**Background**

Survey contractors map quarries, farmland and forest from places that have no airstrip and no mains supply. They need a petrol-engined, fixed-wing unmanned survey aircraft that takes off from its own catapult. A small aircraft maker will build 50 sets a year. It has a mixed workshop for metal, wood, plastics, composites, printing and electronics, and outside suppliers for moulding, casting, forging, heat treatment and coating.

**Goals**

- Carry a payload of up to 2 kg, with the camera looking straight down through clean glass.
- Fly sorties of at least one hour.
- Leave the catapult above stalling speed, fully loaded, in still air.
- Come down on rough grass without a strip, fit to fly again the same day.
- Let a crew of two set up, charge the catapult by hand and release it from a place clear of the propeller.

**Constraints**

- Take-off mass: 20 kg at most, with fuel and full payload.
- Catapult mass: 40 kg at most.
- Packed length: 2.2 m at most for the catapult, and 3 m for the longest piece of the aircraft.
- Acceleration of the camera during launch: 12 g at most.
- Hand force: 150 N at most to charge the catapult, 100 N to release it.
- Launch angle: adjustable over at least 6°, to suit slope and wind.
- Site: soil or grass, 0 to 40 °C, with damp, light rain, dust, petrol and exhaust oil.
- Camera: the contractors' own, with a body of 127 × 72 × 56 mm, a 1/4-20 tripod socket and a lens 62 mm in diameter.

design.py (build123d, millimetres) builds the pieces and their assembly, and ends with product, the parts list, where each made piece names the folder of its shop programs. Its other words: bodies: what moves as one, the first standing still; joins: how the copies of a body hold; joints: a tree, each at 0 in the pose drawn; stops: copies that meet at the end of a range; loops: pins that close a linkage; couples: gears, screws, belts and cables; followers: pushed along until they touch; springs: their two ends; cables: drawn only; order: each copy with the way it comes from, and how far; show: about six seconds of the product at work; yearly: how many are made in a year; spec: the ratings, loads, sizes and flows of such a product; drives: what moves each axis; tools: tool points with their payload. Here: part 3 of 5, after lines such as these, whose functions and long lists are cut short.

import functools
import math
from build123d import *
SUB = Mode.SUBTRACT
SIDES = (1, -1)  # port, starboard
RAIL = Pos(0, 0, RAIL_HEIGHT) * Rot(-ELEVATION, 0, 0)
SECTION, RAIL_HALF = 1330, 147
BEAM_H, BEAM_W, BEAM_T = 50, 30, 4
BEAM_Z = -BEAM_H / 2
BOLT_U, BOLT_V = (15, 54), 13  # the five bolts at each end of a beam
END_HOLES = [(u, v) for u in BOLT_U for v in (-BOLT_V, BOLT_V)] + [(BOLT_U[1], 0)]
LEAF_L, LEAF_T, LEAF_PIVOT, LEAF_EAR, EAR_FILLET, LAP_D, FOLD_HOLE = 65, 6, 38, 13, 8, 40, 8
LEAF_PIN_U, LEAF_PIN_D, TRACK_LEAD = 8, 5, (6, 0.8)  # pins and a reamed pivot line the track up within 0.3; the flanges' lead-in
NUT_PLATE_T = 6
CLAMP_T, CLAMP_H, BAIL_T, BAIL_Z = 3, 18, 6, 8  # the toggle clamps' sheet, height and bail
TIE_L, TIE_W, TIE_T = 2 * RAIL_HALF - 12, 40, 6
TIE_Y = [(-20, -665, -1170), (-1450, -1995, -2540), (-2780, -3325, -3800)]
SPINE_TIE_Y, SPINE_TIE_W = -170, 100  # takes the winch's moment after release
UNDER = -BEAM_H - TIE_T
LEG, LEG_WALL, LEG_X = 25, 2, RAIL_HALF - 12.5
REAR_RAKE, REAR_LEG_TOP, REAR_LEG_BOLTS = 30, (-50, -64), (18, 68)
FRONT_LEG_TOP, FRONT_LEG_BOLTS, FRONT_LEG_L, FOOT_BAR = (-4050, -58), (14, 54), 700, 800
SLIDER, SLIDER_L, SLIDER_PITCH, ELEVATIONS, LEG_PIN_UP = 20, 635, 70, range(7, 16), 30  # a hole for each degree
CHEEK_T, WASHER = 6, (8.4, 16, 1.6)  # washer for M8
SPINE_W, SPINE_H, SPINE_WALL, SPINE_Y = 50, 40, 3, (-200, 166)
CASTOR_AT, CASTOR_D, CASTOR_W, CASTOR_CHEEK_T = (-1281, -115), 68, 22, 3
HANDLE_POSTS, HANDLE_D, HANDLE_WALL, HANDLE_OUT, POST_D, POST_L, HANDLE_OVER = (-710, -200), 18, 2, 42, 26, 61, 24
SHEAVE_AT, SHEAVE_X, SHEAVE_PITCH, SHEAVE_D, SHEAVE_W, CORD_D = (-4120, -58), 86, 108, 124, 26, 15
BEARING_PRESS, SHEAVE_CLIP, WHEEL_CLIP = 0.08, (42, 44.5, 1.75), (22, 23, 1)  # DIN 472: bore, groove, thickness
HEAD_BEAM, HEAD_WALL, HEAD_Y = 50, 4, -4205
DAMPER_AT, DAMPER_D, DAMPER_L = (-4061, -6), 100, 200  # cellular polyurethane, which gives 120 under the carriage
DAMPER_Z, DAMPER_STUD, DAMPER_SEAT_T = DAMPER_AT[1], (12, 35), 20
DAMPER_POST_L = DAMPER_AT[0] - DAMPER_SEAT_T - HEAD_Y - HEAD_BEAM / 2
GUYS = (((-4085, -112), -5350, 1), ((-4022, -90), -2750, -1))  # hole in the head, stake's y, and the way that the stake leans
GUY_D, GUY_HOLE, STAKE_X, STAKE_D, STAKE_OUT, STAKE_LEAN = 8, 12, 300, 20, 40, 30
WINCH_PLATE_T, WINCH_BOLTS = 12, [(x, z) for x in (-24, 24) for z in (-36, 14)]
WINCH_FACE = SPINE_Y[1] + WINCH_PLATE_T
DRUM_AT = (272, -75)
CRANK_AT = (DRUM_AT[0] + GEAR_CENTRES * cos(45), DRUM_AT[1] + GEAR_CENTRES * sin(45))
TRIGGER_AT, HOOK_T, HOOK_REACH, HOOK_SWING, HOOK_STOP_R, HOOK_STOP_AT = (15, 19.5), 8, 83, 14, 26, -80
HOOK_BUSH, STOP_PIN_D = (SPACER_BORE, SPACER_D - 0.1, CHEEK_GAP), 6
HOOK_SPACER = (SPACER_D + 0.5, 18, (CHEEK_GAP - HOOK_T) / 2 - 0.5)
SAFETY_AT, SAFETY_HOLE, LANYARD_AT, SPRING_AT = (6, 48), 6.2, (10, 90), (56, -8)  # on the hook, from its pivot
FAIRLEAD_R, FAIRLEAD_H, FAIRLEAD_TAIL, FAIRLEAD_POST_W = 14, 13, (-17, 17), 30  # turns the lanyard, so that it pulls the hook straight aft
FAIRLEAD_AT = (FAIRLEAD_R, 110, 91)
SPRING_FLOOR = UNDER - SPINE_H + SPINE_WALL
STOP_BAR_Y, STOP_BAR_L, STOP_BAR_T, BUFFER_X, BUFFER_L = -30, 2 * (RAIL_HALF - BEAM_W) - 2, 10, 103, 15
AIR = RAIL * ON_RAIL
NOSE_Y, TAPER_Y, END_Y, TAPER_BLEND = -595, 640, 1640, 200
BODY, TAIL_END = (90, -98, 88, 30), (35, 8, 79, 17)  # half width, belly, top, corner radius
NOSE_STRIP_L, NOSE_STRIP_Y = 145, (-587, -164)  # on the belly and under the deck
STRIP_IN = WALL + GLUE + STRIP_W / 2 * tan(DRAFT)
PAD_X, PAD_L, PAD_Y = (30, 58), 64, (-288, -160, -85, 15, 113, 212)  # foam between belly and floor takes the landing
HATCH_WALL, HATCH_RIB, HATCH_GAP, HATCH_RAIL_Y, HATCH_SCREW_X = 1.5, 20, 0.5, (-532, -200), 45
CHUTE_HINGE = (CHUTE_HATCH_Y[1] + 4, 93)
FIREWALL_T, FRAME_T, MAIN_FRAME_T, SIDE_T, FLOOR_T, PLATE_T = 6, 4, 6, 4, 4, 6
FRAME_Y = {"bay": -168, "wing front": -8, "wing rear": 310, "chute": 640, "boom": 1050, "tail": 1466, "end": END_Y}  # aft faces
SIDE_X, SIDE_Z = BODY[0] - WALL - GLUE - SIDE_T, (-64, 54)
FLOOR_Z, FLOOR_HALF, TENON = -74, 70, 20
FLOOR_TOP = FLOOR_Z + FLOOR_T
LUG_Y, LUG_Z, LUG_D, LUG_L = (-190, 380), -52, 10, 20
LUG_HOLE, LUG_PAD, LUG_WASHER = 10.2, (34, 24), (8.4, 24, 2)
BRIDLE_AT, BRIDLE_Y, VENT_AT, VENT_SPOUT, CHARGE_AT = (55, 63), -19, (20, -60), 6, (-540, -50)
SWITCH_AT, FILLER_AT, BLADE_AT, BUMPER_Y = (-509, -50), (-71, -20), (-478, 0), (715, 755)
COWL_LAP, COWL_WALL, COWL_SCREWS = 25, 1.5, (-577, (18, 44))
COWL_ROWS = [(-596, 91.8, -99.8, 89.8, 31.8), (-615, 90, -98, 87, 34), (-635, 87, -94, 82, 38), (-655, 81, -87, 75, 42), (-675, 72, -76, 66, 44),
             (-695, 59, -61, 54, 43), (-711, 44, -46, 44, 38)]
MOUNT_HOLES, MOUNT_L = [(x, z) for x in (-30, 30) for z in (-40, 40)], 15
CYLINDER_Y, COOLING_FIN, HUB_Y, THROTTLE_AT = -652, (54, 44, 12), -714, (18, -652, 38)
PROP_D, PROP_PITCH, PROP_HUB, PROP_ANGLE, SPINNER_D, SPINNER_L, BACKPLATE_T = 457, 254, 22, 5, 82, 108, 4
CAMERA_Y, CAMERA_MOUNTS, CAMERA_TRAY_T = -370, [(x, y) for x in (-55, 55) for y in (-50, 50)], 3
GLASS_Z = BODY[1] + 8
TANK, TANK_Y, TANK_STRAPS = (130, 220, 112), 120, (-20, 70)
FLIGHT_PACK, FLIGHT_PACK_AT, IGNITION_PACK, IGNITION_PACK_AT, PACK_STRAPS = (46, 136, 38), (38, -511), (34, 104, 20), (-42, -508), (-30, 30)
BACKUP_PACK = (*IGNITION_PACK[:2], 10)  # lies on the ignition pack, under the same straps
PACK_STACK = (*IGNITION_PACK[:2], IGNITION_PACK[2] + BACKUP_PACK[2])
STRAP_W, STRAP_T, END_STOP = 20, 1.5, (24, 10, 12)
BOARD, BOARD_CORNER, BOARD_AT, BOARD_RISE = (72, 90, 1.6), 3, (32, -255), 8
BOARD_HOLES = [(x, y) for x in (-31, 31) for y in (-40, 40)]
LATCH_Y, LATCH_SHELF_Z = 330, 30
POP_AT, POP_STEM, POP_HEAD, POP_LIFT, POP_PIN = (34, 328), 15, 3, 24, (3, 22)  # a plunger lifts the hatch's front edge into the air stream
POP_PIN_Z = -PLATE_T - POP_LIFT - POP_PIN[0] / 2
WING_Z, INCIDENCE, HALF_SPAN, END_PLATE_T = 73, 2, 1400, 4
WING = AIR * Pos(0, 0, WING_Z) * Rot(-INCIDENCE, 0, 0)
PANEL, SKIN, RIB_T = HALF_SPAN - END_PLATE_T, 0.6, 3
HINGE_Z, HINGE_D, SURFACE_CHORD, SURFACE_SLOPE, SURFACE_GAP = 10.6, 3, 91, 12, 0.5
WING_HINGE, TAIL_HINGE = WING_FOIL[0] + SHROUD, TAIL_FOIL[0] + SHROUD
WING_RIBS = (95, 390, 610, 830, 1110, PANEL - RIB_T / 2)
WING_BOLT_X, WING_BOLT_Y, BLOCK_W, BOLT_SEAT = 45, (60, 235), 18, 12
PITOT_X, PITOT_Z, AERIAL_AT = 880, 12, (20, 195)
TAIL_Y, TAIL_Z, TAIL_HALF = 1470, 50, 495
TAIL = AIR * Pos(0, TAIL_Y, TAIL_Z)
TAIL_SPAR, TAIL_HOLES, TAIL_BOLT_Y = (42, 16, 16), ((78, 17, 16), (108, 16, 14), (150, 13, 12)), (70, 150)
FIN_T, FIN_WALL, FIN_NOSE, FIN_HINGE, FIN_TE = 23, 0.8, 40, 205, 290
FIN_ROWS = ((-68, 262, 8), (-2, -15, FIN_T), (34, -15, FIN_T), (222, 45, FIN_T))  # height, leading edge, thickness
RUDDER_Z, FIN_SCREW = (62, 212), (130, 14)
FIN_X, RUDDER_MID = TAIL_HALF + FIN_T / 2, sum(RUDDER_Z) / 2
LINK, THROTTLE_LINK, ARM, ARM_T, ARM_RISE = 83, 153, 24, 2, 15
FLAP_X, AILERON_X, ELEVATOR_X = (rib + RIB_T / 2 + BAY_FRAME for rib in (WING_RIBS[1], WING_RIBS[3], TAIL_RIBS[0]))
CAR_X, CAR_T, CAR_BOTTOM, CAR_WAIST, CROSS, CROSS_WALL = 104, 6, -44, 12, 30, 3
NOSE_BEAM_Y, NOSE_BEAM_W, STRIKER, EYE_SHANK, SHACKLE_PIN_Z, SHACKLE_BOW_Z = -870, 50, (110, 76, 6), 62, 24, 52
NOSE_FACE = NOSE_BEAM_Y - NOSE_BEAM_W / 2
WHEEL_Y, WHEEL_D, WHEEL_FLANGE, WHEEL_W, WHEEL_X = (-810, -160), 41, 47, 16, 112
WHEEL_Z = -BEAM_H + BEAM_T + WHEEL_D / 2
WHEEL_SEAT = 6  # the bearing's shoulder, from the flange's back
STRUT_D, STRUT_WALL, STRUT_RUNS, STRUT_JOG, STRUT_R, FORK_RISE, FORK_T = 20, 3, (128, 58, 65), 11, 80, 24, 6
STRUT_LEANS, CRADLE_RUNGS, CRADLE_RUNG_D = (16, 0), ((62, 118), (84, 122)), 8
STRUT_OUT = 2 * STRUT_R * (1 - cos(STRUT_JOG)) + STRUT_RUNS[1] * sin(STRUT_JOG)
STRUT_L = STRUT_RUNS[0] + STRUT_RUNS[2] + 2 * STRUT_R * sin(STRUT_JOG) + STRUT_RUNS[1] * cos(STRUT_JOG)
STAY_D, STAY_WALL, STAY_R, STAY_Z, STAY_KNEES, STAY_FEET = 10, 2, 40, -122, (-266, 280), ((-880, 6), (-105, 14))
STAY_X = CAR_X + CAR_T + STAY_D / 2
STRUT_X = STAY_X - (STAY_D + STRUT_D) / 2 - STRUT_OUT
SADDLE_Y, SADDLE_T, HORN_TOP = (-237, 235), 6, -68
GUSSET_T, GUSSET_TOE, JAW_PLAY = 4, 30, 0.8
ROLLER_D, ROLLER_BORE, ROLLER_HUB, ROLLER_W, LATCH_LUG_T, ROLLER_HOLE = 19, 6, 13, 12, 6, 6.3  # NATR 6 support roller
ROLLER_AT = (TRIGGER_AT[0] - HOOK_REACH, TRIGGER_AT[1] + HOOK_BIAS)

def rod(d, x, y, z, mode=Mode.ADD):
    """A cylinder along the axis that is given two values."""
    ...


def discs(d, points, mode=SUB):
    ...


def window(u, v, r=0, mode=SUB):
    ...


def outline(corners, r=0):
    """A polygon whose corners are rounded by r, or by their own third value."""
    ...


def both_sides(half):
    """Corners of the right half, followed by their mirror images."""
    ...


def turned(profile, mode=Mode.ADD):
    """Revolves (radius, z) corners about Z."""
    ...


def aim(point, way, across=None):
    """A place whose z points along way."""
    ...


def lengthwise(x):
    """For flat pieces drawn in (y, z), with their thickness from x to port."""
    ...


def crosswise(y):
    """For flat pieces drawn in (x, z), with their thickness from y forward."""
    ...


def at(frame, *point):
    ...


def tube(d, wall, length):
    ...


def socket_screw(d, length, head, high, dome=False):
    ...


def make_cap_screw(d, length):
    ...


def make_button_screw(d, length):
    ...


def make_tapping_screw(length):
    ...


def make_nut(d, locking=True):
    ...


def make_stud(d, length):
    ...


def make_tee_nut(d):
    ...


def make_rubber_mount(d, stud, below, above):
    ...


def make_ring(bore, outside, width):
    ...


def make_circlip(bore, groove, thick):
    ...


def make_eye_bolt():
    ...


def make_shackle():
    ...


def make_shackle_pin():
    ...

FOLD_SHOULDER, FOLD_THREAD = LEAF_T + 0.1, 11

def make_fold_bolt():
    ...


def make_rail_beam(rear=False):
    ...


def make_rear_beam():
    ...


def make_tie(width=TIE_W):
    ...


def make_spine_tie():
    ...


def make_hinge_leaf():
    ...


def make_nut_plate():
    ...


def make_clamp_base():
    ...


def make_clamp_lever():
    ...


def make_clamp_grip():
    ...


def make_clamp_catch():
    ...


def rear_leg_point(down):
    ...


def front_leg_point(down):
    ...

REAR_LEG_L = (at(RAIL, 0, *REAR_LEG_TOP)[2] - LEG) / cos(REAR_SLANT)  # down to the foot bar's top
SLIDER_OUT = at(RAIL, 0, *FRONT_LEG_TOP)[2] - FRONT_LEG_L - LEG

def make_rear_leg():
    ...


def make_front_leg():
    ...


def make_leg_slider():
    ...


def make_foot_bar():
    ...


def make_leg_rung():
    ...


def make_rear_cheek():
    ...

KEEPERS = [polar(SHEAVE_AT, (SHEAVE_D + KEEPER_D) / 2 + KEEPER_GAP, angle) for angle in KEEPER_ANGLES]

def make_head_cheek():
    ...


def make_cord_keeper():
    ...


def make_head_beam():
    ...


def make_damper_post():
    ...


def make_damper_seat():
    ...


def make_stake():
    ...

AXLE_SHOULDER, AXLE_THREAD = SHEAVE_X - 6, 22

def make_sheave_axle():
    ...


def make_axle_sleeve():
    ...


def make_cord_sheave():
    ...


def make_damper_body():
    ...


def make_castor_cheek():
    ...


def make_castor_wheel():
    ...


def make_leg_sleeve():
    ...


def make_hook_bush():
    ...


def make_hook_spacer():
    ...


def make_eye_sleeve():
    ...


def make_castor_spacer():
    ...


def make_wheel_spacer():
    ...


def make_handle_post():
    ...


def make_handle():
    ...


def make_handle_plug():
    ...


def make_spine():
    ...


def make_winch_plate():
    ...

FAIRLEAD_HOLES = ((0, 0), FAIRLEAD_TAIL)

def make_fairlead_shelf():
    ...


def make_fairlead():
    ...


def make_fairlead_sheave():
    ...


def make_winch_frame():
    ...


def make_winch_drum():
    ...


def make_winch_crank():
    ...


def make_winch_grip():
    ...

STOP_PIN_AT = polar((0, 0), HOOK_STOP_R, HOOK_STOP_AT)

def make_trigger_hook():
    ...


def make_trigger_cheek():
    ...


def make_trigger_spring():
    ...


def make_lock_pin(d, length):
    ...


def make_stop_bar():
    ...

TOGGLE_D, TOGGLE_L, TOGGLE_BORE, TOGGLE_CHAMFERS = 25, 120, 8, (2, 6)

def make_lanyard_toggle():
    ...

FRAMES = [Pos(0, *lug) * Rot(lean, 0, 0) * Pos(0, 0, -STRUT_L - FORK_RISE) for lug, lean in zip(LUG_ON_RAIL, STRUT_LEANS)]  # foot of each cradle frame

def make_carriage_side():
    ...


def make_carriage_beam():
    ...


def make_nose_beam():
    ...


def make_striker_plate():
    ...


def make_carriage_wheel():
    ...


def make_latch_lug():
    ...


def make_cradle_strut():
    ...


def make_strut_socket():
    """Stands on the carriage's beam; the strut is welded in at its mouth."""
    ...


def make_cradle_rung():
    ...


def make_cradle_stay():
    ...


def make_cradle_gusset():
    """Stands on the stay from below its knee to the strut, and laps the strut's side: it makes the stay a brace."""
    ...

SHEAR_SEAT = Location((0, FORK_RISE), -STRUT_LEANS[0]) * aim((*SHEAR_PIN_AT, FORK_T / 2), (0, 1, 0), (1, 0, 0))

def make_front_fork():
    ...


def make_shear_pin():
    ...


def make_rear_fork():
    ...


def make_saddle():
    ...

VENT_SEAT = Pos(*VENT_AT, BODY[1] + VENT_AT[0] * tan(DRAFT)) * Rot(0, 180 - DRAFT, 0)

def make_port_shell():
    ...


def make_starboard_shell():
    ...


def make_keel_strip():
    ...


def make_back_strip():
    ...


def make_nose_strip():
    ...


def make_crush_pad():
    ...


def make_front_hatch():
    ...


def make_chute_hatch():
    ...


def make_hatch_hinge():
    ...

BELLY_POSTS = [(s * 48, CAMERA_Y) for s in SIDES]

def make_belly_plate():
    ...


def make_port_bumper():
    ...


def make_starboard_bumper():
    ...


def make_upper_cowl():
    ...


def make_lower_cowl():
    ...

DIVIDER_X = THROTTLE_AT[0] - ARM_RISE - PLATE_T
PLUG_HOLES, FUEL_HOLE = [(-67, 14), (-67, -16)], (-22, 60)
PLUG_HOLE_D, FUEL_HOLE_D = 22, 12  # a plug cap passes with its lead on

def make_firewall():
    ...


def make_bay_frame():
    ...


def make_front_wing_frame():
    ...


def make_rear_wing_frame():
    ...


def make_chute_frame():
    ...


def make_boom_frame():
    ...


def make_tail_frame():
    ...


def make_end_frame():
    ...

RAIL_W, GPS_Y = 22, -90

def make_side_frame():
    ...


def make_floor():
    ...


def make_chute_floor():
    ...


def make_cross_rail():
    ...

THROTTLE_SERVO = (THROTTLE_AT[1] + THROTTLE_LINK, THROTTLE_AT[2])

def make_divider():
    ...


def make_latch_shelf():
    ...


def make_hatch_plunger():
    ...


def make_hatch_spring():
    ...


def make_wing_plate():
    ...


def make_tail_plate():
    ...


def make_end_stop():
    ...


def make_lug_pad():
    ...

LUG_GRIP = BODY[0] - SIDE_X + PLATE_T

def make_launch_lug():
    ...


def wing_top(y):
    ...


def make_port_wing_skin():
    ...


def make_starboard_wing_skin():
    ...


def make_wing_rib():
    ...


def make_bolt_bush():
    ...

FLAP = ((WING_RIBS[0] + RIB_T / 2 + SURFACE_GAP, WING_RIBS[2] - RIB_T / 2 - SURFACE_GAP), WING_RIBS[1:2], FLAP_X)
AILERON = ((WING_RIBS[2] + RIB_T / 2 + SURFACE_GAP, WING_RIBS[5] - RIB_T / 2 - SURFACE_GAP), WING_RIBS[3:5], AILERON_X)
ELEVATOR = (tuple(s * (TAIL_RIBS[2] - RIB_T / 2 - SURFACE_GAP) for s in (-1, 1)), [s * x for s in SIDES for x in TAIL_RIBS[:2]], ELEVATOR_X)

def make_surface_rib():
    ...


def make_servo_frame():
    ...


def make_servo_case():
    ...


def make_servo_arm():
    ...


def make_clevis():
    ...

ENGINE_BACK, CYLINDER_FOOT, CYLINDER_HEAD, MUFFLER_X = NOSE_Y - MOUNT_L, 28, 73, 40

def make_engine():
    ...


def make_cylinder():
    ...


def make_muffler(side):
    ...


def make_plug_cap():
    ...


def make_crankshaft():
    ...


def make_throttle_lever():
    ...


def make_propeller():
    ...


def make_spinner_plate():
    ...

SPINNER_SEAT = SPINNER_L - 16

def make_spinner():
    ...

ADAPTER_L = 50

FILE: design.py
def make_adapter_nut():
    with BuildPart() as nut:
        with BuildSketch():
            RegularPolygon(8, 6, major_radius=False)
        extrude(amount=ADAPTER_L)
        rod(34, 0, 0, (0, 4))
        rod(10, 0, 0, (0, 24), SUB)
        rod(5, 0, 0, (24, ADAPTER_L), SUB)
    return nut.part


def make_case(size, r=3):
    """A bought box that stands on z = 0."""
    with BuildPart() as case:
        with BuildSketch():
            RectangleRounded(*size[:2], r)
        extrude(amount=size[2])
    return case.part


def make_tank():
    with BuildPart() as tank:
        for inset, mode in ((0, Mode.ADD), (1.5, SUB)):
            with BuildSketch(Plane.XZ):
                window((inset - TANK[0] / 2, TANK[0] / 2 - inset), (inset, TANK[2] - inset), 8 - inset, Mode.ADD)
            extrude(amount=TANK[1] / 2 - inset, both=True, mode=mode)
        rod(36, 0, (-TANK[1] / 2 - 10, -TANK[1] / 2), 75)
        for x in (-10, 0, 10):  # feed with its weighted pick-up, fill, vent
            rod(4, x, (-TANK[1] / 2 - 20, -TANK[1] / 2), 75)
            rod(3, x, (-TANK[1] / 2 - 20, 3 - TANK[1] / 2), 75, SUB)
    return tank.part


def make_strap(size, r=0):
    w, h = size[0] / 2, size[2]
    with BuildPart() as strap:  # round the load and under the floor
        with BuildSketch(Plane.XZ):
            add(outline(both_sides([(w + STRAP_T, -FLOOR_T - STRAP_T, 1), (w + STRAP_T, h + STRAP_T, r + STRAP_T)])))
            add(outline(both_sides([(w, -FLOOR_T), (w, h, r)])), mode=SUB)
        extrude(amount=STRAP_W / 2, both=True)
    return strap.part


CAMERA, CAMERA_BASE, LENS_D, CRADLE_BEND, CAMERA_SCREW_Z = (127, 72, 56), 40, 62, 3, 30
TRIPOD_DEPTH, CAMERA_SCREW_L = 5.5, CAMERA_TRAY_T + 4.5  # ISO 1222


def make_camera():
    with BuildPart() as camera:  # 1/4-20 tripod socket
        with Locations((0, CAMERA_BASE - CAMERA[1] / 2)):
            add(make_case(CAMERA, 5))
        rod(LENS_D, 0, 0, (-34, 0))
        rod(6.35, 0, (CAMERA_BASE - TRIPOD_DEPTH, CAMERA_BASE), CAMERA_SCREW_Z, SUB)
    return camera.part


TRAY_HALF, TRAY_FLANGE = (66, 61), (40, 46)


def camera_tray_blank(tongue):
    """The base, with the flange's tongue reaching to y = tongue."""
    root = CAMERA_BASE - CRADLE_BEND - 1.5
    with BuildSketch() as blank:
        RectangleRounded(2 * TRAY_HALF[0], 2 * TRAY_HALF[1], 8)
        window((-TRAY_FLANGE[0] - 3, TRAY_FLANGE[0] + 3), (root, 100))
        if tongue:
            window((-TRAY_FLANGE[0], TRAY_FLANGE[0]), (root, tongue), mode=Mode.ADD)
        discs(LENS_D + 2, [(0, 0)])
        discs(4.5, CAMERA_MOUNTS)
    return blank.sketch


def make_camera_tray():
    t, back = CAMERA_TRAY_T, CAMERA_BASE
    with BuildPart() as tray:
        extrude(camera_tray_blank(0), t)
        with BuildSketch(Plane.YZ):
            add(outline([(back - CRADLE_BEND - 2, 0), (back + t, 0, CRADLE_BEND + t), (back + t, TRAY_FLANGE[1]), (back, TRAY_FLANGE[1]),
                         (back, t, CRADLE_BEND), (back - CRADLE_BEND - 2, t)]))
        extrude(amount=TRAY_FLANGE[0], both=True)
        rod(6.6, 0, (back, back + t), t + CRADLE_BEND + CAMERA_SCREW_Z, SUB)
    return tray.part


def make_camera_pad():
    with BuildPart() as pad:  # the camera's face lies on two of these, and can't turn about its screw
        with BuildSketch():
            RectangleRounded(20, 56, 3)
        extrude(amount=CRADLE_BEND)
    return pad.part


def make_camera_screw():
    return socket_screw(6.35, CAMERA_SCREW_L, 12, 4)  # 1/4-20


def make_power_board():
    with BuildPart() as board:
        with BuildSketch():
            RectangleRounded(*BOARD[:2], BOARD_CORNER)
            discs(3.2, BOARD_HOLES)
        extrude(amount=BOARD[2])
    return board.part


def make_panel_part(d, bezel, high, deep):
    """A round switch, filler or aerial foot: its bezel stands on z = 0."""
    with BuildPart() as part:
        turned([(0, -deep), (d / 2, -deep), (d / 2, 0), (bezel / 2, 0), (bezel / 2, high / 2), (bezel / 2 - 2, high), (0, high)])
    return part.part


def make_vent():
    with BuildPart() as vent:
        add(make_panel_part(5.9, 10, 1.5, 8))
        rod(5, 0, 0, (0, VENT_SPOUT))  # the overflow drips clear of the skin
        rod(3, 0, 0, (-8, VENT_SPOUT), SUB)
    return vent.part


def make_panel_nut(d, flats, thick):
    with BuildPart() as nut:
        with BuildSketch():
            RegularPolygon(flats / 2, 6, major_radius=False)
            Circle(d / 2, mode=SUB)
        extrude(amount=-thick)
    return nut.part


def make_grommet(hole, bore):
    r = hole / 2
    with BuildPart() as grommet:
        turned([(bore / 2, 0), (r - 0.3, 0), (r + 0.2, 1), (r + 0.2, FIREWALL_T), (r + 1.5, FIREWALL_T), (r + 1.5, FIREWALL_T + 2),
                (bore / 2, FIREWALL_T + 2)])
    return grommet.part


def make_blade_aerial():
    with BuildPart() as aerial:
        with BuildSketch():
            RectangleRounded(16, 80, 5)
        extrude(amount=12, taper=12)
        rod(5.9, 0, 0, (-10, 0))
    return aerial.part


def make_whip_aerial():
    with BuildPart() as aerial:  # its swivel foot lies on the wing's slope
        turned([(0, 1.5), (5, 1.5), (5, 12), (3.5, 16), (3, 80, 2), (0, 80)])
        with Locations(Rot(-SURFACE_SLOPE, 0, 0)):
            rod(14, 0, 0, (0, 3))
            rod(5.9, 0, 0, (-8, 3))
    return aerial.part


def make_pitot():
    return tube(6, 2, 120)


# ================================================================ where the copies stand
X, Y, Z = (1, 0, 0), (0, 1, 0), (0, 0, 1)
PORT, STARBOARD, AFT, FORWARD, UP, DOWN = X, (-1, 0, 0), Y, (0, -1, 0), Z, (0, 0, -1)


def out(s):
    return (s, 0, 0)


def inboard(s, x, t):
    return lengthwise(s * (x + t / 2) - t / 2)  # a flat piece between x and x + t on side s


BEAMS = [RAIL * Pos(s * RAIL_HALF, -SECTION * (k + 0.5), BEAM_Z) * Rot(0, 90 + 90 * s, 0) for k in range(3) for s in SIDES]
FOLDS = [(-SECTION, -1), (-2 * SECTION, 1)]  # the rear one has its pin on top, the front one underneath
LEAVES = [RAIL * aim((s * (RAIL_HALF + LEAF_T / 2) - LEAF_T / 2 * e * p, y, BEAM_Z), out(e * p), (0, e, 0)) for y, p in FOLDS for e in SIDES
          for s in SIDES]
BEAM_ENDS = [(-SECTION * (k + (e > 0)), e, s) for k in range(3) for e in (-1, 1) for s in SIDES]
NUT_PLATES = [RAIL * aim((s * (RAIL_HALF - BEAM_T - NUT_PLATE_T / 2) - NUT_PLATE_T / 2 * e, y, BEAM_Z), out(e), (0, e, 0)) for y, e, s in BEAM_ENDS]


def clamped(y, v):
    return any(y == fold and v == p * BOLT_V for fold, p in FOLDS)


END_SCREWS = [(y, e, s, clamped(y, v), RAIL * aim((s * (RAIL_HALF + LEAF_T + CLAMP_T * clamped(y, v)), y + e * u, BEAM_Z + v), out(s)))
              for y, e, s in BEAM_ENDS for u, v in END_HOLES]
BEAM_SCREWS, CLAMP_SCREWS = ([screw for screw in END_SCREWS if screw[3] == under_clamp] for under_clamp in (False, True))
CLAMPS = [RAIL * aim((s * (RAIL_HALF + LEAF_T), y, BEAM_Z + p * BOLT_V), out(s), AFT) for y, p in FOLDS for s in SIDES]
FOLD_PINS = [RAIL * aim((s * (RAIL_HALF + LEAF_T), y, BEAM_Z - p * LEAF_PIVOT), out(s)) for y, p in FOLDS for s in SIDES]
PINNED_ENDS = [end for end in BEAM_ENDS if end[0]]
LEAF_PINS = [RAIL * aim((s * (RAIL_HALF - BEAM_T), y + e * LEAF_PIN_U, BEAM_Z), out(s)) for y, e, s in PINNED_ENDS]
LEG_BOLTS = [RAIL * aim((s * (RAIL_HALF + CHEEK_T), *p), out(s))
             for points in (map(rear_leg_point, REAR_LEG_BOLTS), map(front_leg_point, FRONT_LEG_BOLTS)) for p in points for s in SIDES]
REAR_LEGS = [RAIL * Pos(s * LEG_X, *REAR_LEG_TOP) * Rot(REAR_RAKE, 0, 0) for s in SIDES]
FRONT_LEGS = [Pos(at(RAIL, s * LEG_X, *FRONT_LEG_TOP)) for s in SIDES]
LEG_PINS = [leg * aim((s * LEG / 2, 0, LEG_PIN_UP - FRONT_LEG_L), out(s)) for leg, s in zip(FRONT_LEGS, SIDES)]
CASTORS = [RAIL * aim((s * (RAIL_HALF - BEAM_W / 2), *CASTOR_AT), out(s)) for s in SIDES]
POSTS = [RAIL * aim((RAIL_HALF, y, BEAM_Z), PORT, AFT) for y in HANDLE_POSTS]
STUDS = [RAIL * aim((s * RAIL_HALF, -SECTION * (k + 0.5), BEAM_Z), out(s)) for k in (1, 2)
         for s in SIDES] + [RAIL * aim((-RAIL_HALF, y, BEAM_Z), STARBOARD) for y in HANDLE_POSTS]
SHEAVES = [RAIL * aim((s * AXLE_SHOULDER, *SHEAVE_AT), out(s)) for s in SIDES]
DAMPER = RAIL * aim((0, *DAMPER_AT), AFT, X)
FAIRLEAD = RAIL * Pos(*FAIRLEAD_AT)
TRIGGER = RAIL * Pos(0, *TRIGGER_AT)
TRIGGER_OUT = SPINE_W / 2
ROLLER = RAIL * aim((0, *ROLLER_AT), PORT)
STAKES = [Pos(s * STAKE_X, y, 0) * Rot(0, 0, 90 - 90 * lean) * Rot(STAKE_LEAN, 0, 0) for _, y, lean in GUYS for s in SIDES]
WHEELS = [RAIL * aim((s * WHEEL_X, y, WHEEL_Z), out(s)) for y in WHEEL_Y for s in SIDES]
CRADLE = [RAIL * frame for frame in FRAMES]
EYES = [RAIL * aim((s * SHEAVE_X, NOSE_FACE, DAMPER_Z), FORWARD, out(s)) for s in SIDES]
FRONT_FORKS = [CRADLE[0] * Pos(0, 0, STRUT_L) * lengthwise(s * (STRUT_X + STRUT_OUT) - FORK_T / 2) for s in SIDES]
LUG_OUT = ROLLER_W / 2
TOGGLE = Pos(1130, 445, TOGGLE_D / 2) * Rot(0, 0, 28) * Rot(0, 90, 0)

LUGS = [AIR * aim((s * BODY[0], y, LUG_Z), out(s), AFT) for y in LUG_Y for s in SIDES]
MOUNTS = [AIR * aim((x, NOSE_Y, z), FORWARD) for x, z in MOUNT_HOLES]
SPINNER = AIR * Pos(0, HUB_Y, 0) * Rot(0, -PROP_ANGLE, 0) * aim((0, 0, 0), FORWARD, X)
CAMERA_FEET = [AIR * Pos(x, CAMERA_Y + y, FLOOR_TOP) for x, y in CAMERA_MOUNTS]
CAMERA_TRAY = AIR * Pos(0, CAMERA_Y, FLOOR_TOP + MOUNT_L)
POWER_BOARD = AIR * Pos(*BOARD_AT, FLOOR_TOP + BOARD_RISE)
COWL_FIXINGS = [(s, COWL_SCREWS[0], up * z) for s in SIDES for up in SIDES for z in COWL_SCREWS[1]]
HATCH_FIXINGS = [(s * HATCH_SCREW_X, y) for y in HATCH_RAIL_Y for s in SIDES]
SMALL_TEE_NUTS = [*[AIR * aim((s * SIDE_X, y, z), out(s)) for s, y, z in COWL_FIXINGS], *[AIR * aim((x, y, FLOOR_TOP), DOWN) for x, y in BELLY_POSTS],
                  *[AIR * Pos(BOARD_AT[0] + x, BOARD_AT[1] + y, FLOOR_Z) for x, y in BOARD_HOLES],
                  *[AIR * Pos(x, y, SIDE_Z[1] - PLATE_T) for x, y in HATCH_FIXINGS],
                  *[TAIL * aim((s * (TAIL_HALF - RIB_T), *FIN_SCREW), out(s)) for s in SIDES]]
PANEL_PARTS = [AIR * aim((s * BODY[0], *where), out(s)) for s, where in ((1, SWITCH_AT), (-1, SWITCH_AT), (-1, CHARGE_AT), (1, FILLER_AT))]
WING_BOLTS = [WING * Pos(s * WING_BOLT_X, y, 0) for s in SIDES for y in WING_BOLT_Y] + [TAIL * Pos(0, y, 0) for y in TAIL_BOLT_Y]
AUTOPILOT_AT, RECEIVER_AT, RADIO_AT, IGNITION_AT = (-35, -255), (-42, -125), (-38, -55), (-36, NOSE_Y + FIREWALL_T, 0)
END_STOPS = [(FLIGHT_PACK_AT[0], FLIGHT_PACK_AT[1] + FLIGHT_PACK[1] / 2), (IGNITION_PACK_AT[0], IGNITION_PACK_AT[1] + IGNITION_PACK[1] / 2),
             *[(s * (FLOOR_HALF - END_STOP[0] / 2), TANK_Y + y) for y in (TANK[1] / 2, -TANK[1] / 2 - END_STOP[1])
               for s in SIDES]]  # behind the batteries, and at both ends of the tank
VENT = AIR * VENT_SEAT
KEEL, BACK = AIR * Pos(0, 0, BODY[1] + STRIP_IN), AIR * Pos(0, 0, BODY[2] - STRIP_IN) * Rot(0, 180, 0)
POP = AIR * Pos(*POP_AT, LATCH_SHELF_Z + PLATE_T)
FIREWALL_WASHER = (5.3, 15, 1.2)
AERIAL_FOOT = WING * Pos(*AERIAL_AT, wing_top(AERIAL_AT[1]))

# Seven servo bays: name, place, hand, and the travel of the surface.
BAYS = [("port flap", WING * Pos(FLAP_X, WING_HINGE - LINK, 0), 1, (-30, 0)),
        ("port aileron", WING * Pos(AILERON_X, WING_HINGE - LINK, 0), 1, (-20, 20)),
        ("starboard flap", WING * Pos(-FLAP_X, WING_HINGE - LINK, 0), -1, (-30, 0)),
        ("starboard aileron", WING * Pos(-AILERON_X, WING_HINGE - LINK, 0), -1, (-20, 20)),
        ("elevator", TAIL * Pos(ELEVATOR_X, TAIL_HINGE - LINK, 0), 1, (-20, 20)),
        ("port rudder", TAIL * aim((TAIL_HALF, FIN_HINGE - LINK, RUDDER_MID), PORT, DOWN), 1, (-25, 25)),
        ("starboard rudder", TAIL * aim((-TAIL_HALF, FIN_HINGE - LINK, RUDDER_MID), STARBOARD, UP), -1, (-25, 25))]
THROTTLE_EARS, LATCH_SERVO = (DIVIDER_X + PLATE_T, *THROTTLE_SERVO), AIR * Pos(0, LATCH_Y, LATCH_SHELF_Z + PLATE_T)
SERVOS = [bay * aim((-s * ARM_RISE, 0, HINGE_Z), out(s), AFT) for _, bay, s, _ in BAYS] + [AIR * aim(THROTTLE_EARS, PORT, FORWARD), LATCH_SERVO]
ARMS = [bay * aim((-s * ARM_RISE, 0, HINGE_Z), out(s), DOWN) for _, bay, s, _ in BAYS] + [AIR * aim(THROTTLE_EARS, PORT, UP),
        LATCH_SERVO * Rot(0, 0, 90)]
LINKS = [(bay * Pos(0, 0, HINGE_Z - ARM), LINK)
         for _, bay, _, _ in BAYS] + [(AIR * Pos(THROTTLE_AT[0], THROTTLE_SERVO[0], THROTTLE_AT[2] + ARM) * Rot(0, 0, 180), THROTTLE_LINK)]
CLEVIS_PLACES = [p * end for p, length in LINKS for end in (Pos(), Pos(0, length, 0) * Rot(0, 0, 180))]
SURFACES = [(WING * Pos(0, WING_HINGE, 0), shape, s) for s in SIDES for shape in (FLAP, AILERON)] + [(TAIL * Pos(0, TAIL_HINGE, 0), ELEVATOR, 1)]
WING_ROD, TAIL_ROD, RUDDER_ROD = HALF_SPAN - WING_RIBS[0] + 5, 2 * TAIL_HALF, FIN_ROWS[3][0] - RUDDER_Z[0] + 10
TAIL_SPAR_L = 2 * (TAIL_HALF + 20)

if __name__ == "__main__":
    rail_beam, rear_beam, tie, leaf, nut_plate = make_rail_beam(), make_rear_beam(), make_tie(), make_hinge_leaf(), make_nut_plate()
    end_screw, nut_5, nut_8 = make_button_screw(5, 16), make_nut(5), make_nut(8)
    servo_case, servo_arm, clevis, short_screw = make_servo_case(), make_servo_arm(), make_clevis(), make_tapping_screw(9.5)
    wing_rib, surface_rib, bay_frame, strut = make_wing_rib(), make_surface_rib(), make_servo_frame(), make_cradle_strut()
    assembly = Compound(children=[
        *[p * rear_beam for p in BEAMS[:2]],  # Rear beam
        *[p * rail_beam for p in BEAMS[2:]],  # Rail beam
        *[RAIL * Pos(0, y, UNDER + TIE_T / 2) * tie for ys in TIE_Y for y in ys],  # Tie
        RAIL * Pos(0, SPINE_TIE_Y, UNDER + TIE_T / 2) * make_spine_tie(),  # Spine tie-1
        *[p * leaf for p in LEAVES],  # Hinge leaf
        *[p * nut_plate for p in NUT_PLATES],  # Nut plate
        *[screw[-1] * end_screw for screw in BEAM_SCREWS],  # Beam screw
        *[screw[-1] * make_button_screw(5, 20) for screw in CLAMP_SCREWS],  # Clamp screw
        *[p * make_fold_bolt() for p in FOLD_PINS],  # Fold bolt
        *[p * Pos(0, 0, -FOLD_SHOULDER) * Rot(180, 0, 0) * make_nut(6) for p in FOLD_PINS],  # Fold nut
        *[p * tube(LEAF_PIN_D, 1, BEAM_T + LEAF_T) for p in LEAF_PINS],  # Leaf pin
        *[p * make_clamp_base() for p in CLAMPS],  # Toggle clamp base
        *[p * make_clamp_lever() for p in CLAMPS],  # Toggle clamp lever
        *[p * make_clamp_grip() for p in CLAMPS],  # Toggle clamp grip
        *[p * make_clamp_catch() for p in CLAMPS],  # Toggle clamp catch
        *[p * make_button_screw(6, 10) for p in STUDS],  # Strap stud
        *[p * Pos(0, 0, -BEAM_T) * Rot(180, 0, 0) * make_nut(6, False) for p in STUDS],  # Stud nut
        *[RAIL * inboard(s, RAIL_HALF, CHEEK_T) * make_rear_cheek() for s in SIDES],  # Rear cheek
        *[p * make_rear_leg() for p in REAR_LEGS],  # Rear leg
        REAR_LEGS[1] * aim((LEG / 2, 0, 24 - REAR_LEG_L), PORT) * make_leg_rung(),  # Leg rung-1

        FRONT_LEGS[1] * aim((LEG / 2, 0, 100 - FRONT_LEG_L), PORT) * make_leg_rung(),  # Leg rung-2
        *[p * make_front_leg() for p in FRONT_LEGS],  # Front leg
        *[p * Pos(0, 0, -FRONT_LEG_L - SLIDER_OUT) * make_leg_slider() for p in FRONT_LEGS],  # Leg slider
        *[p * make_lock_pin(8, 32) for p in LEG_PINS],  # Leg pin
        aim((0, FRONT_LEGS[0].position.Y, LEG / 2), PORT, AFT) * make_foot_bar(),  # Foot bar-1
        aim((0, at(REAR_LEGS[0], 0, 0, -REAR_LEG_L)[1], LEG / 2), PORT, AFT) * make_foot_bar(),  # Foot bar-2
        *[p * make_cap_screw(8, 45) for p in LEG_BOLTS],  # Leg bolt
        *[p * Pos(0, 0, -CHEEK_T - LEG) * make_leg_sleeve() for p in LEG_BOLTS],  # Leg sleeve
        *[p * Pos(0, 0, -CHEEK_T - LEG - WASHER[2]) * make_ring(*WASHER) for p in LEG_BOLTS],  # Leg washer
        *[p * Pos(0, 0, -CHEEK_T - LEG - WASHER[2]) * Rot(180, 0, 0) * nut_8 for p in LEG_BOLTS],  # Leg nut
        *[RAIL * inboard(s, x, CASTOR_CHEEK_T) * make_castor_cheek() for s in SIDES for x in (RAIL_HALF - BEAM_W, RAIL_HALF - CASTOR_CHEEK_T)],  # Castor cheek
        *[p * make_castor_wheel() for p in CASTORS],  # Transport wheel
        *[p * Pos(0, 0, CASTOR_CHEEK_T - BEAM_W / 2) * make_castor_spacer() for p in CASTORS],  # Castor spacer
        *[p * Pos(0, 0, BEAM_W / 2) * make_button_screw(8, 40) for p in CASTORS],  # Castor bolt
        *[p * Pos(0, 0, -BEAM_W / 2) * Rot(180, 0, 0) * nut_8 for p in CASTORS],  # Castor nut
        *[p * make_handle_post() for p in POSTS],  # Handle post
        POSTS[0] * aim((-HANDLE_OVER, 0, HANDLE_OUT), X) * make_handle(),  # Handle-1
        *[p * aim((s * HANDLE_OVER, 0, HANDLE_OUT), out(s)) * make_handle_plug() for p, s in zip(POSTS, (-1, 1))],  # Handle plug
        *[p * Pos(0, 0, -BEAM_T) * Rot(180, 0, 0) * make_button_screw(6, 16) for p in POSTS],  # Post screw
        *[p * Pos(0, 0, HANDLE_OUT + HANDLE_D / 2 + 8) * make_stud(6, 8) for p in POSTS],  # Post grub
        RAIL * Pos(0, 0, UNDER - SPINE_H / 2) * make_spine(),  # Spine-1
        RAIL * crosswise(WINCH_FACE) * make_winch_plate(),  # Winch plate-1
        RAIL * make_winch_frame(),  # Winch frame-1
        RAIL * Pos(0, *DRUM_AT) * make_winch_drum(),  # Winch drum-1
        RAIL * Pos(0, *CRANK_AT) * make_winch_crank(),  # Winch crank-1
        RAIL * Pos(0, *CRANK_AT) * make_winch_grip(),  # Winch grip-1
        *[RAIL * aim((x, SPINE_Y[1], z), FORWARD) * make_cap_screw(8, 20) for x, z in WINCH_BOLTS],  # Winch bolt
        RAIL * Pos(0, STOP_BAR_Y + STOP_BAR_T / 2, CROSS / 2 - BEAM_H) * make_stop_bar(),  # Stop bar-1
        *[RAIL * aim((s * BUFFER_X, STOP_BAR_Y, CROSS / 2 - BEAM_H), FORWARD) * make_rubber_mount(20, 6, STOP_BAR_T, 0) for s in SIDES],  # Rear buffer
        *[TRIGGER * inboard(s, TRIGGER_OUT - CHEEK_T, CHEEK_T) * make_trigger_cheek() for s in SIDES],  # Trigger cheek
        TRIGGER * lengthwise(-HOOK_T / 2) * make_trigger_hook(),  # Trigger hook-1
        TRIGGER * lengthwise(CHEEK_T - TRIGGER_OUT) * make_hook_bush(),  # Hook bush-1
        TRIGGER * lengthwise(TRIGGER_OUT) * make_cap_screw(8, 60),  # Hook bolt-1
        *[TRIGGER * inboard(s, HOOK_T / 2 + 0.25, HOOK_SPACER[2]) * make_hook_spacer() for s in SIDES],  # Hook spacer
        TRIGGER * aim((-TRIGGER_OUT, 0, 0), STARBOARD) * nut_8,  # Hook nut-1
        TRIGGER * lengthwise(-TRIGGER_OUT) * Pos(*STOP_PIN_AT, 0) * tube(STOP_PIN_D, 1.2, SPINE_W),  # Trigger stop pin-1
        RAIL * Pos(0, TRIGGER_AT[0] + SPRING_AT[0], SPRING_FLOOR) * make_trigger_spring(),  # Trigger spring-1
        TRIGGER * lengthwise(TRIGGER_OUT) * Pos(*SAFETY_AT, 0) * make_lock_pin(6, SPINE_W + 7),  # Safety pin-1
        TOGGLE * make_lanyard_toggle(),  # Lanyard toggle-1
        FAIRLEAD * Pos(0, 0, -CHEEK_T) * make_fairlead_shelf(),  # Fairlead shelf-1
        FAIRLEAD * make_fairlead(),  # Fairlead-1
        FAIRLEAD * make_fairlead_sheave(),  # Fairlead sheave-1
        *[FAIRLEAD * Pos(x, y, FAIRLEAD_H) * make_button_screw(5, 30) for x, y in FAIRLEAD_HOLES],  # Fairlead screw
        *[FAIRLEAD * aim((x, y, -CHEEK_T), DOWN) * nut_5 for x, y in FAIRLEAD_HOLES],  # Fairlead nut
        *[RAIL * inboard(s, RAIL_HALF, CHEEK_T) * make_head_cheek() for s in SIDES],  # Head cheek
        RAIL * aim((0, HEAD_Y, DAMPER_Z), PORT, AFT) * make_head_beam(),  # Head beam-1
        *[RAIL * aim((s * (RAIL_HALF + CHEEK_T), *p), out(-s)) * make_cord_keeper() for s in SIDES for p in KEEPERS],  # Cord keeper
        RAIL * aim((0, *SHEAVE_AT), PORT) * make_sheave_axle(),  # Sheave axle-1
        *[p * Pos(0, 0, 12) * make_axle_sleeve() for p in SHEAVES],  # Axle sleeve
        *[p * make_ring(20, 27, 12) for p in SHEAVES],  # Sheave inner ring
        *[p * make_ring(27, 42, 12) for p in SHEAVES],  # Sheave outer ring
        *[p * Pos(0, 0, 12) * make_circlip(*SHEAVE_CLIP) for p in SHEAVES],  # Sheave circlip
        *[p * Pos(0, 0, 6 - SHEAVE_W / 2) * make_cord_sheave() for p in SHEAVES],  # Cord sheave
        *[RAIL * aim((s * (RAIL_HALF + CHEEK_T), *SHEAVE_AT), out(s)) * make_cap_screw(10, 25) for s in SIDES],  # Axle bolt
        DAMPER * make_damper_body(),  # Damper body-1
        DAMPER * Pos(0, 0, -DAMPER_SEAT_T) * make_damper_seat(),  # Damper seat-1
        DAMPER * Pos(0, 0, -DAMPER_SEAT_T - DAMPER_POST_L) * make_damper_post(),  # Damper post-1
        *[p * make_stake() for p in STAKES],  # Ground stake

        *[RAIL * inboard(s, CAR_X, CAR_T) * make_carriage_side() for s in SIDES],  # Carriage side
        *[p * aim((0, 0, -CROSS / 2), PORT, AFT) * make_carriage_beam() for p in CRADLE],  # Carriage beam
        RAIL * aim((0, NOSE_BEAM_Y, DAMPER_Z), PORT, AFT) * make_nose_beam(),  # Nose beam-1
        RAIL * aim((0, NOSE_FACE, DAMPER_Z), FORWARD, X) * make_striker_plate(),  # Striker plate-1
        *[p * make_eye_bolt() for p in EYES],  # Cord eye
        *[p * make_shackle() for p in EYES],  # Cord shackle
        *[p * aim((16, 0, SHACKLE_PIN_Z), X) * make_shackle_pin() for p in EYES],  # Shackle pin
        *[p * Pos(0, 0, -NOSE_BEAM_W) * make_eye_sleeve() for p in EYES],  # Eye sleeve
        *[p * Pos(0, 0, -NOSE_BEAM_W - WASHER[2]) * make_ring(*WASHER) for p in EYES],  # Eye washer
        *[p * Pos(0, 0, -NOSE_BEAM_W - WASHER[2]) * Rot(180, 0, 0) * nut_8 for p in EYES],  # Eye nut
        *[p * make_carriage_wheel() for p in WHEELS],  # Carriage wheel
        *[p * Pos(0, 0, WHEEL_SEAT) * make_ring(8, 12.5, 7) for p in WHEELS],  # Wheel inner ring
        *[p * Pos(0, 0, WHEEL_SEAT) * make_ring(12.5, 22, 7) for p in WHEELS],  # Wheel outer ring
        *[p * Pos(0, 0, WHEEL_SEAT + 7) * make_circlip(*WHEEL_CLIP) for p in WHEELS],  # Wheel circlip
        *[p * Pos(0, 0, CAR_X + CAR_T - WHEEL_X) * make_wheel_spacer() for p in WHEELS],  # Wheel spacer
        *[p * Pos(0, 0, WHEEL_SEAT + 7) * make_button_screw(8, 30) for p in WHEELS],  # Wheel bolt
        *[p * Pos(0, 0, CAR_X - WHEEL_X) * Rot(180, 0, 0) * nut_8 for p in WHEELS],  # Wheel nut
        *[RAIL * inboard(s, LUG_OUT, LATCH_LUG_T) * make_latch_lug() for s in SIDES],  # Latch lug
        ROLLER * Pos(0, 0, -LUG_OUT) * make_ring(ROLLER_BORE, ROLLER_HUB, ROLLER_W),  # Roller hub-1
        ROLLER * Pos(0, 0, 0.5 - LUG_OUT) * make_ring(ROLLER_HUB, ROLLER_D, ROLLER_W - 1),  # Latch roller-1
        ROLLER * Pos(0, 0, LUG_OUT + LATCH_LUG_T) * make_cap_screw(6, 35),  # Roller bolt-1
        ROLLER * Pos(0, 0, -LUG_OUT - LATCH_LUG_T) * Rot(180, 0, 0) * make_nut(6),  # Roller nut-1
        *[p * Pos(s * STRUT_X, 0, 0) * Rot(0, 0, 90 - 90 * s) * strut for p in CRADLE for s in SIDES],  # Cradle strut
        *[p * Pos(s * STRUT_X, 0, 0) * make_strut_socket() for p in CRADLE for s in SIDES],  # Strut socket
        *[p * aim((STRUT_D / 2 - STRUT_X, 0, z), PORT) * make_cradle_rung() for p, rungs in zip(CRADLE, CRADLE_RUNGS) for z in rungs],  # Cradle rung
        *[p * make_front_fork() for p in FRONT_FORKS],  # Front fork
        *[p * SHEAR_SEAT * make_shear_pin() for p in FRONT_FORKS],  # Shear pin
        *[CRADLE[1] * Pos(0, 0, STRUT_L) * lengthwise(s * (STRUT_X + STRUT_OUT) - FORK_T / 2) * make_rear_fork() for s in SIDES],  # Rear fork
        *[RAIL * Pos(s * STAY_X, 0, 0) * make_cradle_stay() for s in SIDES],  # Cradle stay
        *[RAIL * inboard(s, STAY_X - STAY_D / 2, GUSSET_T) * make_cradle_gusset() for s in SIDES],  # Cradle gusset
        *[AIR * crosswise(y + SADDLE_T / 2) * make_saddle() for y in SADDLE_Y],  # Saddle

        AIR * make_port_shell(),  # Port shell-1
        AIR * make_starboard_shell(),  # Starboard shell-1
        KEEL * make_keel_strip(),  # Keel strip-1
        BACK * make_back_strip(),  # Back strip-1
        *[p * Pos(0, y, 0) * make_nose_strip() for p, y in zip((KEEL, BACK), NOSE_STRIP_Y)],  # Nose strip
        *[AIR * aim((0, y + PAD_L / 2, 0), (0, -s, 0), out(s)) * make_crush_pad() for s in SIDES for y in PAD_Y],  # Crush pad
        AIR * crosswise(NOSE_Y + FIREWALL_T) * make_firewall(),  # Firewall-1
        AIR * crosswise(FRAME_Y["bay"]) * make_bay_frame(),  # Bay frame-1
        AIR * crosswise(FRAME_Y["wing front"]) * make_front_wing_frame(),  # Front wing frame-1
        AIR * crosswise(FRAME_Y["wing rear"]) * make_rear_wing_frame(),  # Rear wing frame-1
        AIR * crosswise(FRAME_Y["chute"]) * make_chute_frame(),  # Chute frame-1
        AIR * crosswise(FRAME_Y["boom"]) * make_boom_frame(),  # Boom frame-1
        AIR * crosswise(FRAME_Y["tail"]) * make_tail_frame(),  # Tail frame-1
        AIR * crosswise(FRAME_Y["end"]) * make_end_frame(),  # End frame-1
        *[AIR * inboard(s, SIDE_X, SIDE_T) * make_side_frame() for s in SIDES],  # Side frame
        AIR * Pos(0, 0, FLOOR_Z) * make_floor(),  # Floor-1
        AIR * Pos(0, 0, FLOOR_Z) * make_chute_floor(),  # Chute floor-1
        *[AIR * Pos(0, y, SIDE_Z[1] - PLATE_T) * make_cross_rail() for y in (*HATCH_RAIL_Y, GPS_Y)],  # Cross rail
        AIR * lengthwise(DIVIDER_X) * make_divider(),  # Divider-1
        AIR * Pos(0, LATCH_Y, LATCH_SHELF_Z) * make_latch_shelf(),  # Latch shelf-1
        WING * Pos(0, 0, -PLATE_T) * make_wing_plate(),  # Wing plate-1
        TAIL * Pos(0, 0, -PLATE_T) * make_tail_plate(),  # Tail plate-1
        *[p * Pos(0, 0, -PLATE_T) * make_tee_nut(6) for p in WING_BOLTS],  # Wing tee nut
        *[p * Pos(0, 0, BOLT_SEAT) * make_cap_screw(6, 20) for p in WING_BOLTS],  # Wing bolt
        *[p * make_bolt_bush() for p in WING_BOLTS],  # Bolt bush
        *[p * make_launch_lug() for p in LUGS],  # Launch lug
        *[p * Pos(0, 0, -LUG_GRIP) * make_lug_pad() for p in LUGS],  # Lug pad
        *[p * Pos(0, 0, -LUG_GRIP - LUG_WASHER[2]) * make_ring(*LUG_WASHER) for p in LUGS],  # Lug washer
        *[p * Pos(0, 0, -LUG_GRIP - LUG_WASHER[2]) * Rot(180, 0, 0) * nut_8 for p in LUGS],  # Lug nut
        AIR * make_front_hatch(),  # Front hatch-1
        *[AIR * Pos(x, y, SIDE_Z[1] + 3) * make_button_screw(3, 10) for x, y in HATCH_FIXINGS],  # Hatch screw
        AIR * make_chute_hatch(),  # Chute hatch-1
        POP * make_hatch_plunger(),  # Hatch plunger-1
        POP * aim((0, -POP_PIN[1] / 2, POP_PIN_Z), AFT) * tube(POP_PIN[0], 0.6, POP_PIN[1]),  # Plunger pin-1
        POP * make_hatch_spring(),  # Hatch spring-1
        AIR * make_hatch_hinge(),  # Hatch hinge-1
        AIR * aim((-18, *CHUTE_HINGE), PORT) * tube(HINGE_D, 0, 36),  # Hatch pin-1
        AIR * make_belly_plate(),  # Belly plate-1
        AIR * Pos(0, CAMERA_Y, GLASS_Z) * tube(62, 0, 2),  # Camera window-1
        *[AIR * aim((x, y, FLOOR_Z - 5), DOWN) * make_button_screw(3, 10) for x, y in BELLY_POSTS],  # Belly screw
        *[p * make_tee_nut(3) for p in SMALL_TEE_NUTS],  # Small tee nut
        AIR * make_port_bumper(),  # Port bumper-1
        AIR * make_starboard_bumper(),  # Starboard bumper-1
        AIR * make_upper_cowl(),  # Upper cowl-1
        AIR * make_lower_cowl(),  # Lower cowl-1
        *[AIR * aim((s * COWL_ROWS[0][1], y, z), out(s)) * make_button_screw(3, 10) for s, y, z in COWL_FIXINGS],  # Cowl screw
        *[p * make_rubber_mount(20, 5, 14, 11) for p in MOUNTS],  # Engine isolator
        *[p * Pos(0, 0, -FIREWALL_T - FIREWALL_WASHER[2]) * make_ring(*FIREWALL_WASHER) for p in MOUNTS],  # Firewall washer
        *[p * Pos(0, 0, -FIREWALL_T - FIREWALL_WASHER[2]) * Rot(180, 0, 0) * nut_5 for p in MOUNTS],  # Firewall nut
        *[p * Pos(0, 0, MOUNT_L + 4) * nut_5 for p in MOUNTS],  # Engine nut
        AIR * make_engine(),  # Engine-1
        *[AIR * aim((0, CYLINDER_Y, 0), out(s), AFT) * make_cylinder() for s in SIDES],  # Cylinder
        AIR * Pos(MUFFLER_X, CYLINDER_Y, 0) * make_muffler(1),  # Muffler-1
        AIR * Pos(-MUFFLER_X, CYLINDER_Y, 0) * make_muffler(-1),  # Starboard muffler-1
        *[AIR * aim((s * CYLINDER_HEAD, CYLINDER_Y, 0), out(s), AFT) * make_plug_cap() for s in SIDES],  # Plug cap
        AIR * make_crankshaft(),  # Crankshaft-1
        AIR * Pos(0, *THROTTLE_AT[1:]) * make_throttle_lever(),  # Throttle lever-1
        SPINNER * make_spinner_plate(),  # Spinner plate-1
        SPINNER * Pos(0, 0, BACKPLATE_T + PROP_HUB / 2) * make_propeller(),  # Propeller-1
        SPINNER * Pos(0, 0, BACKPLATE_T + PROP_HUB) * make_adapter_nut(),  # Propeller nut-1
        SPINNER * Pos(0, 0, BACKPLATE_T) * make_spinner(),  # Spinner-1
        SPINNER * Pos(0, 0, BACKPLATE_T + SPINNER_SEAT) * make_cap_screw(5, 35),  # Spinner screw-1
        AIR * Pos(0, TANK_Y, FLOOR_TOP) * make_tank(),  # Fuel tank-1
        *[AIR * Pos(x, y + END_STOP[1] / 2, FLOOR_TOP) * make_end_stop() for x, y in END_STOPS],  # End stop
        VENT * make_vent(),  # Vent nipple-1
        *[AIR * Pos(0, TANK_Y + y, FLOOR_TOP) * make_strap(TANK, 8) for y in TANK_STRAPS],  # Tank strap
        AIR * Pos(*FLIGHT_PACK_AT, FLOOR_TOP) * make_case(FLIGHT_PACK),  # Flight battery-1
        *[AIR * Pos(*FLIGHT_PACK_AT, FLOOR_TOP) * Pos(0, y, 0) * make_strap(FLIGHT_PACK) for y in PACK_STRAPS],  # Flight battery strap
        AIR * Pos(*IGNITION_PACK_AT, FLOOR_TOP) * make_case(IGNITION_PACK),  # Ignition battery-1
        AIR * Pos(*IGNITION_PACK_AT, FLOOR_TOP + IGNITION_PACK[2]) * make_case(BACKUP_PACK),  # Backup battery-1
        *[AIR * Pos(*IGNITION_PACK_AT, FLOOR_TOP) * Pos(0, y, 0) * make_strap(PACK_STACK) for y in PACK_STRAPS],  # Ignition battery strap
        AIR * aim(IGNITION_AT, AFT, X) * make_case((40, 60, 22)),  # Ignition unit-1
        *[p * Pos(0, 0, -FLOOR_T) * make_tee_nut(4) for p in CAMERA_FEET],  # Camera tee nut
        *[p * make_rubber_mount(15, 4, 8, 8) for p in CAMERA_FEET],  # Camera isolator
        *[p * Pos(0, 0, MOUNT_L + CAMERA_TRAY_T) * make_nut(4) for p in CAMERA_FEET],  # Camera nut
        CAMERA_TRAY * make_camera_tray(),  # Camera tray-1
        *[CAMERA_TRAY * Pos(s * 50, 4, CAMERA_TRAY_T) * make_camera_pad() for s in SIDES],  # Camera pad
        CAMERA_TRAY * Pos(0, 0, CAMERA_TRAY_T + CRADLE_BEND) * make_camera(),  # Camera-1
        CAMERA_TRAY * aim((0, CAMERA_BASE + CAMERA_TRAY_T, CAMERA_TRAY_T + CRADLE_BEND + CAMERA_SCREW_Z), AFT) * make_camera_screw(),  # Camera screw-1
        POWER_BOARD * make_power_board(),  # Power board-1
        *[POWER_BOARD * Pos(x, y, -BOARD_RISE) * make_ring(3.2, 6, BOARD_RISE) for x, y in BOARD_HOLES],  # Board spacer
        *[POWER_BOARD * Pos(x, y, BOARD[2]) * make_button_screw(3, 16) for x, y in BOARD_HOLES],  # Board screw
        AIR * Pos(*AUTOPILOT_AT, FLOOR_TOP) * make_case((50, 82, 19), 8),  # Autopilot-1
        AIR * Pos(*RECEIVER_AT, FLOOR_TOP) * make_case((28, 48, 14)),  # Receiver-1
        AIR * Pos(*RADIO_AT, FLOOR_TOP) * make_case((32, 58, 14)),  # Telemetry radio-1
        AIR * Pos(0, GPS_Y, SIDE_Z[1]) * tube(52, 0, 15),  # Satellite receiver-1
        AIR * Pos(0, 509, FLOOR_TOP) * make_case((140, 250, 124), 30),  # Parachute-1
        *[p * make_panel_part(16, 20, 3, 20) for p in PANEL_PARTS[:2]],  # Switch
        *[p * Pos(0, 0, SIDE_X - BODY[0]) * make_panel_nut(16, 19, 2.5) for p in PANEL_PARTS[:3]],  # Switch nut
        PANEL_PARTS[2] * make_panel_part(16, 21, 6, 18),  # Charge socket-1
        PANEL_PARTS[3] * make_panel_part(10, 17, 3, 16),  # Fuel filler-1
        PANEL_PARTS[3] * Pos(0, 0, SIDE_X - BODY[0]) * make_panel_nut(10, 14, 3),  # Filler nut-1
        AIR * crosswise(NOSE_Y + FIREWALL_T) * Pos(*FUEL_HOLE, 0) * make_grommet(FUEL_HOLE_D, 8.4),  # Grommet-1
        *[AIR * crosswise(NOSE_Y + FIREWALL_T) * Pos(x, z, 0) * make_grommet(PLUG_HOLE_D, 7) for x, z in PLUG_HOLES],  # Split grommet
        AIR * aim((BODY[0], *BLADE_AT), PORT, AFT) * make_blade_aerial(),  # Telemetry aerial-1

        WING * make_port_wing_skin(),  # Port wing skin-1
        WING * make_starboard_wing_skin(),  # Starboard wing skin-1
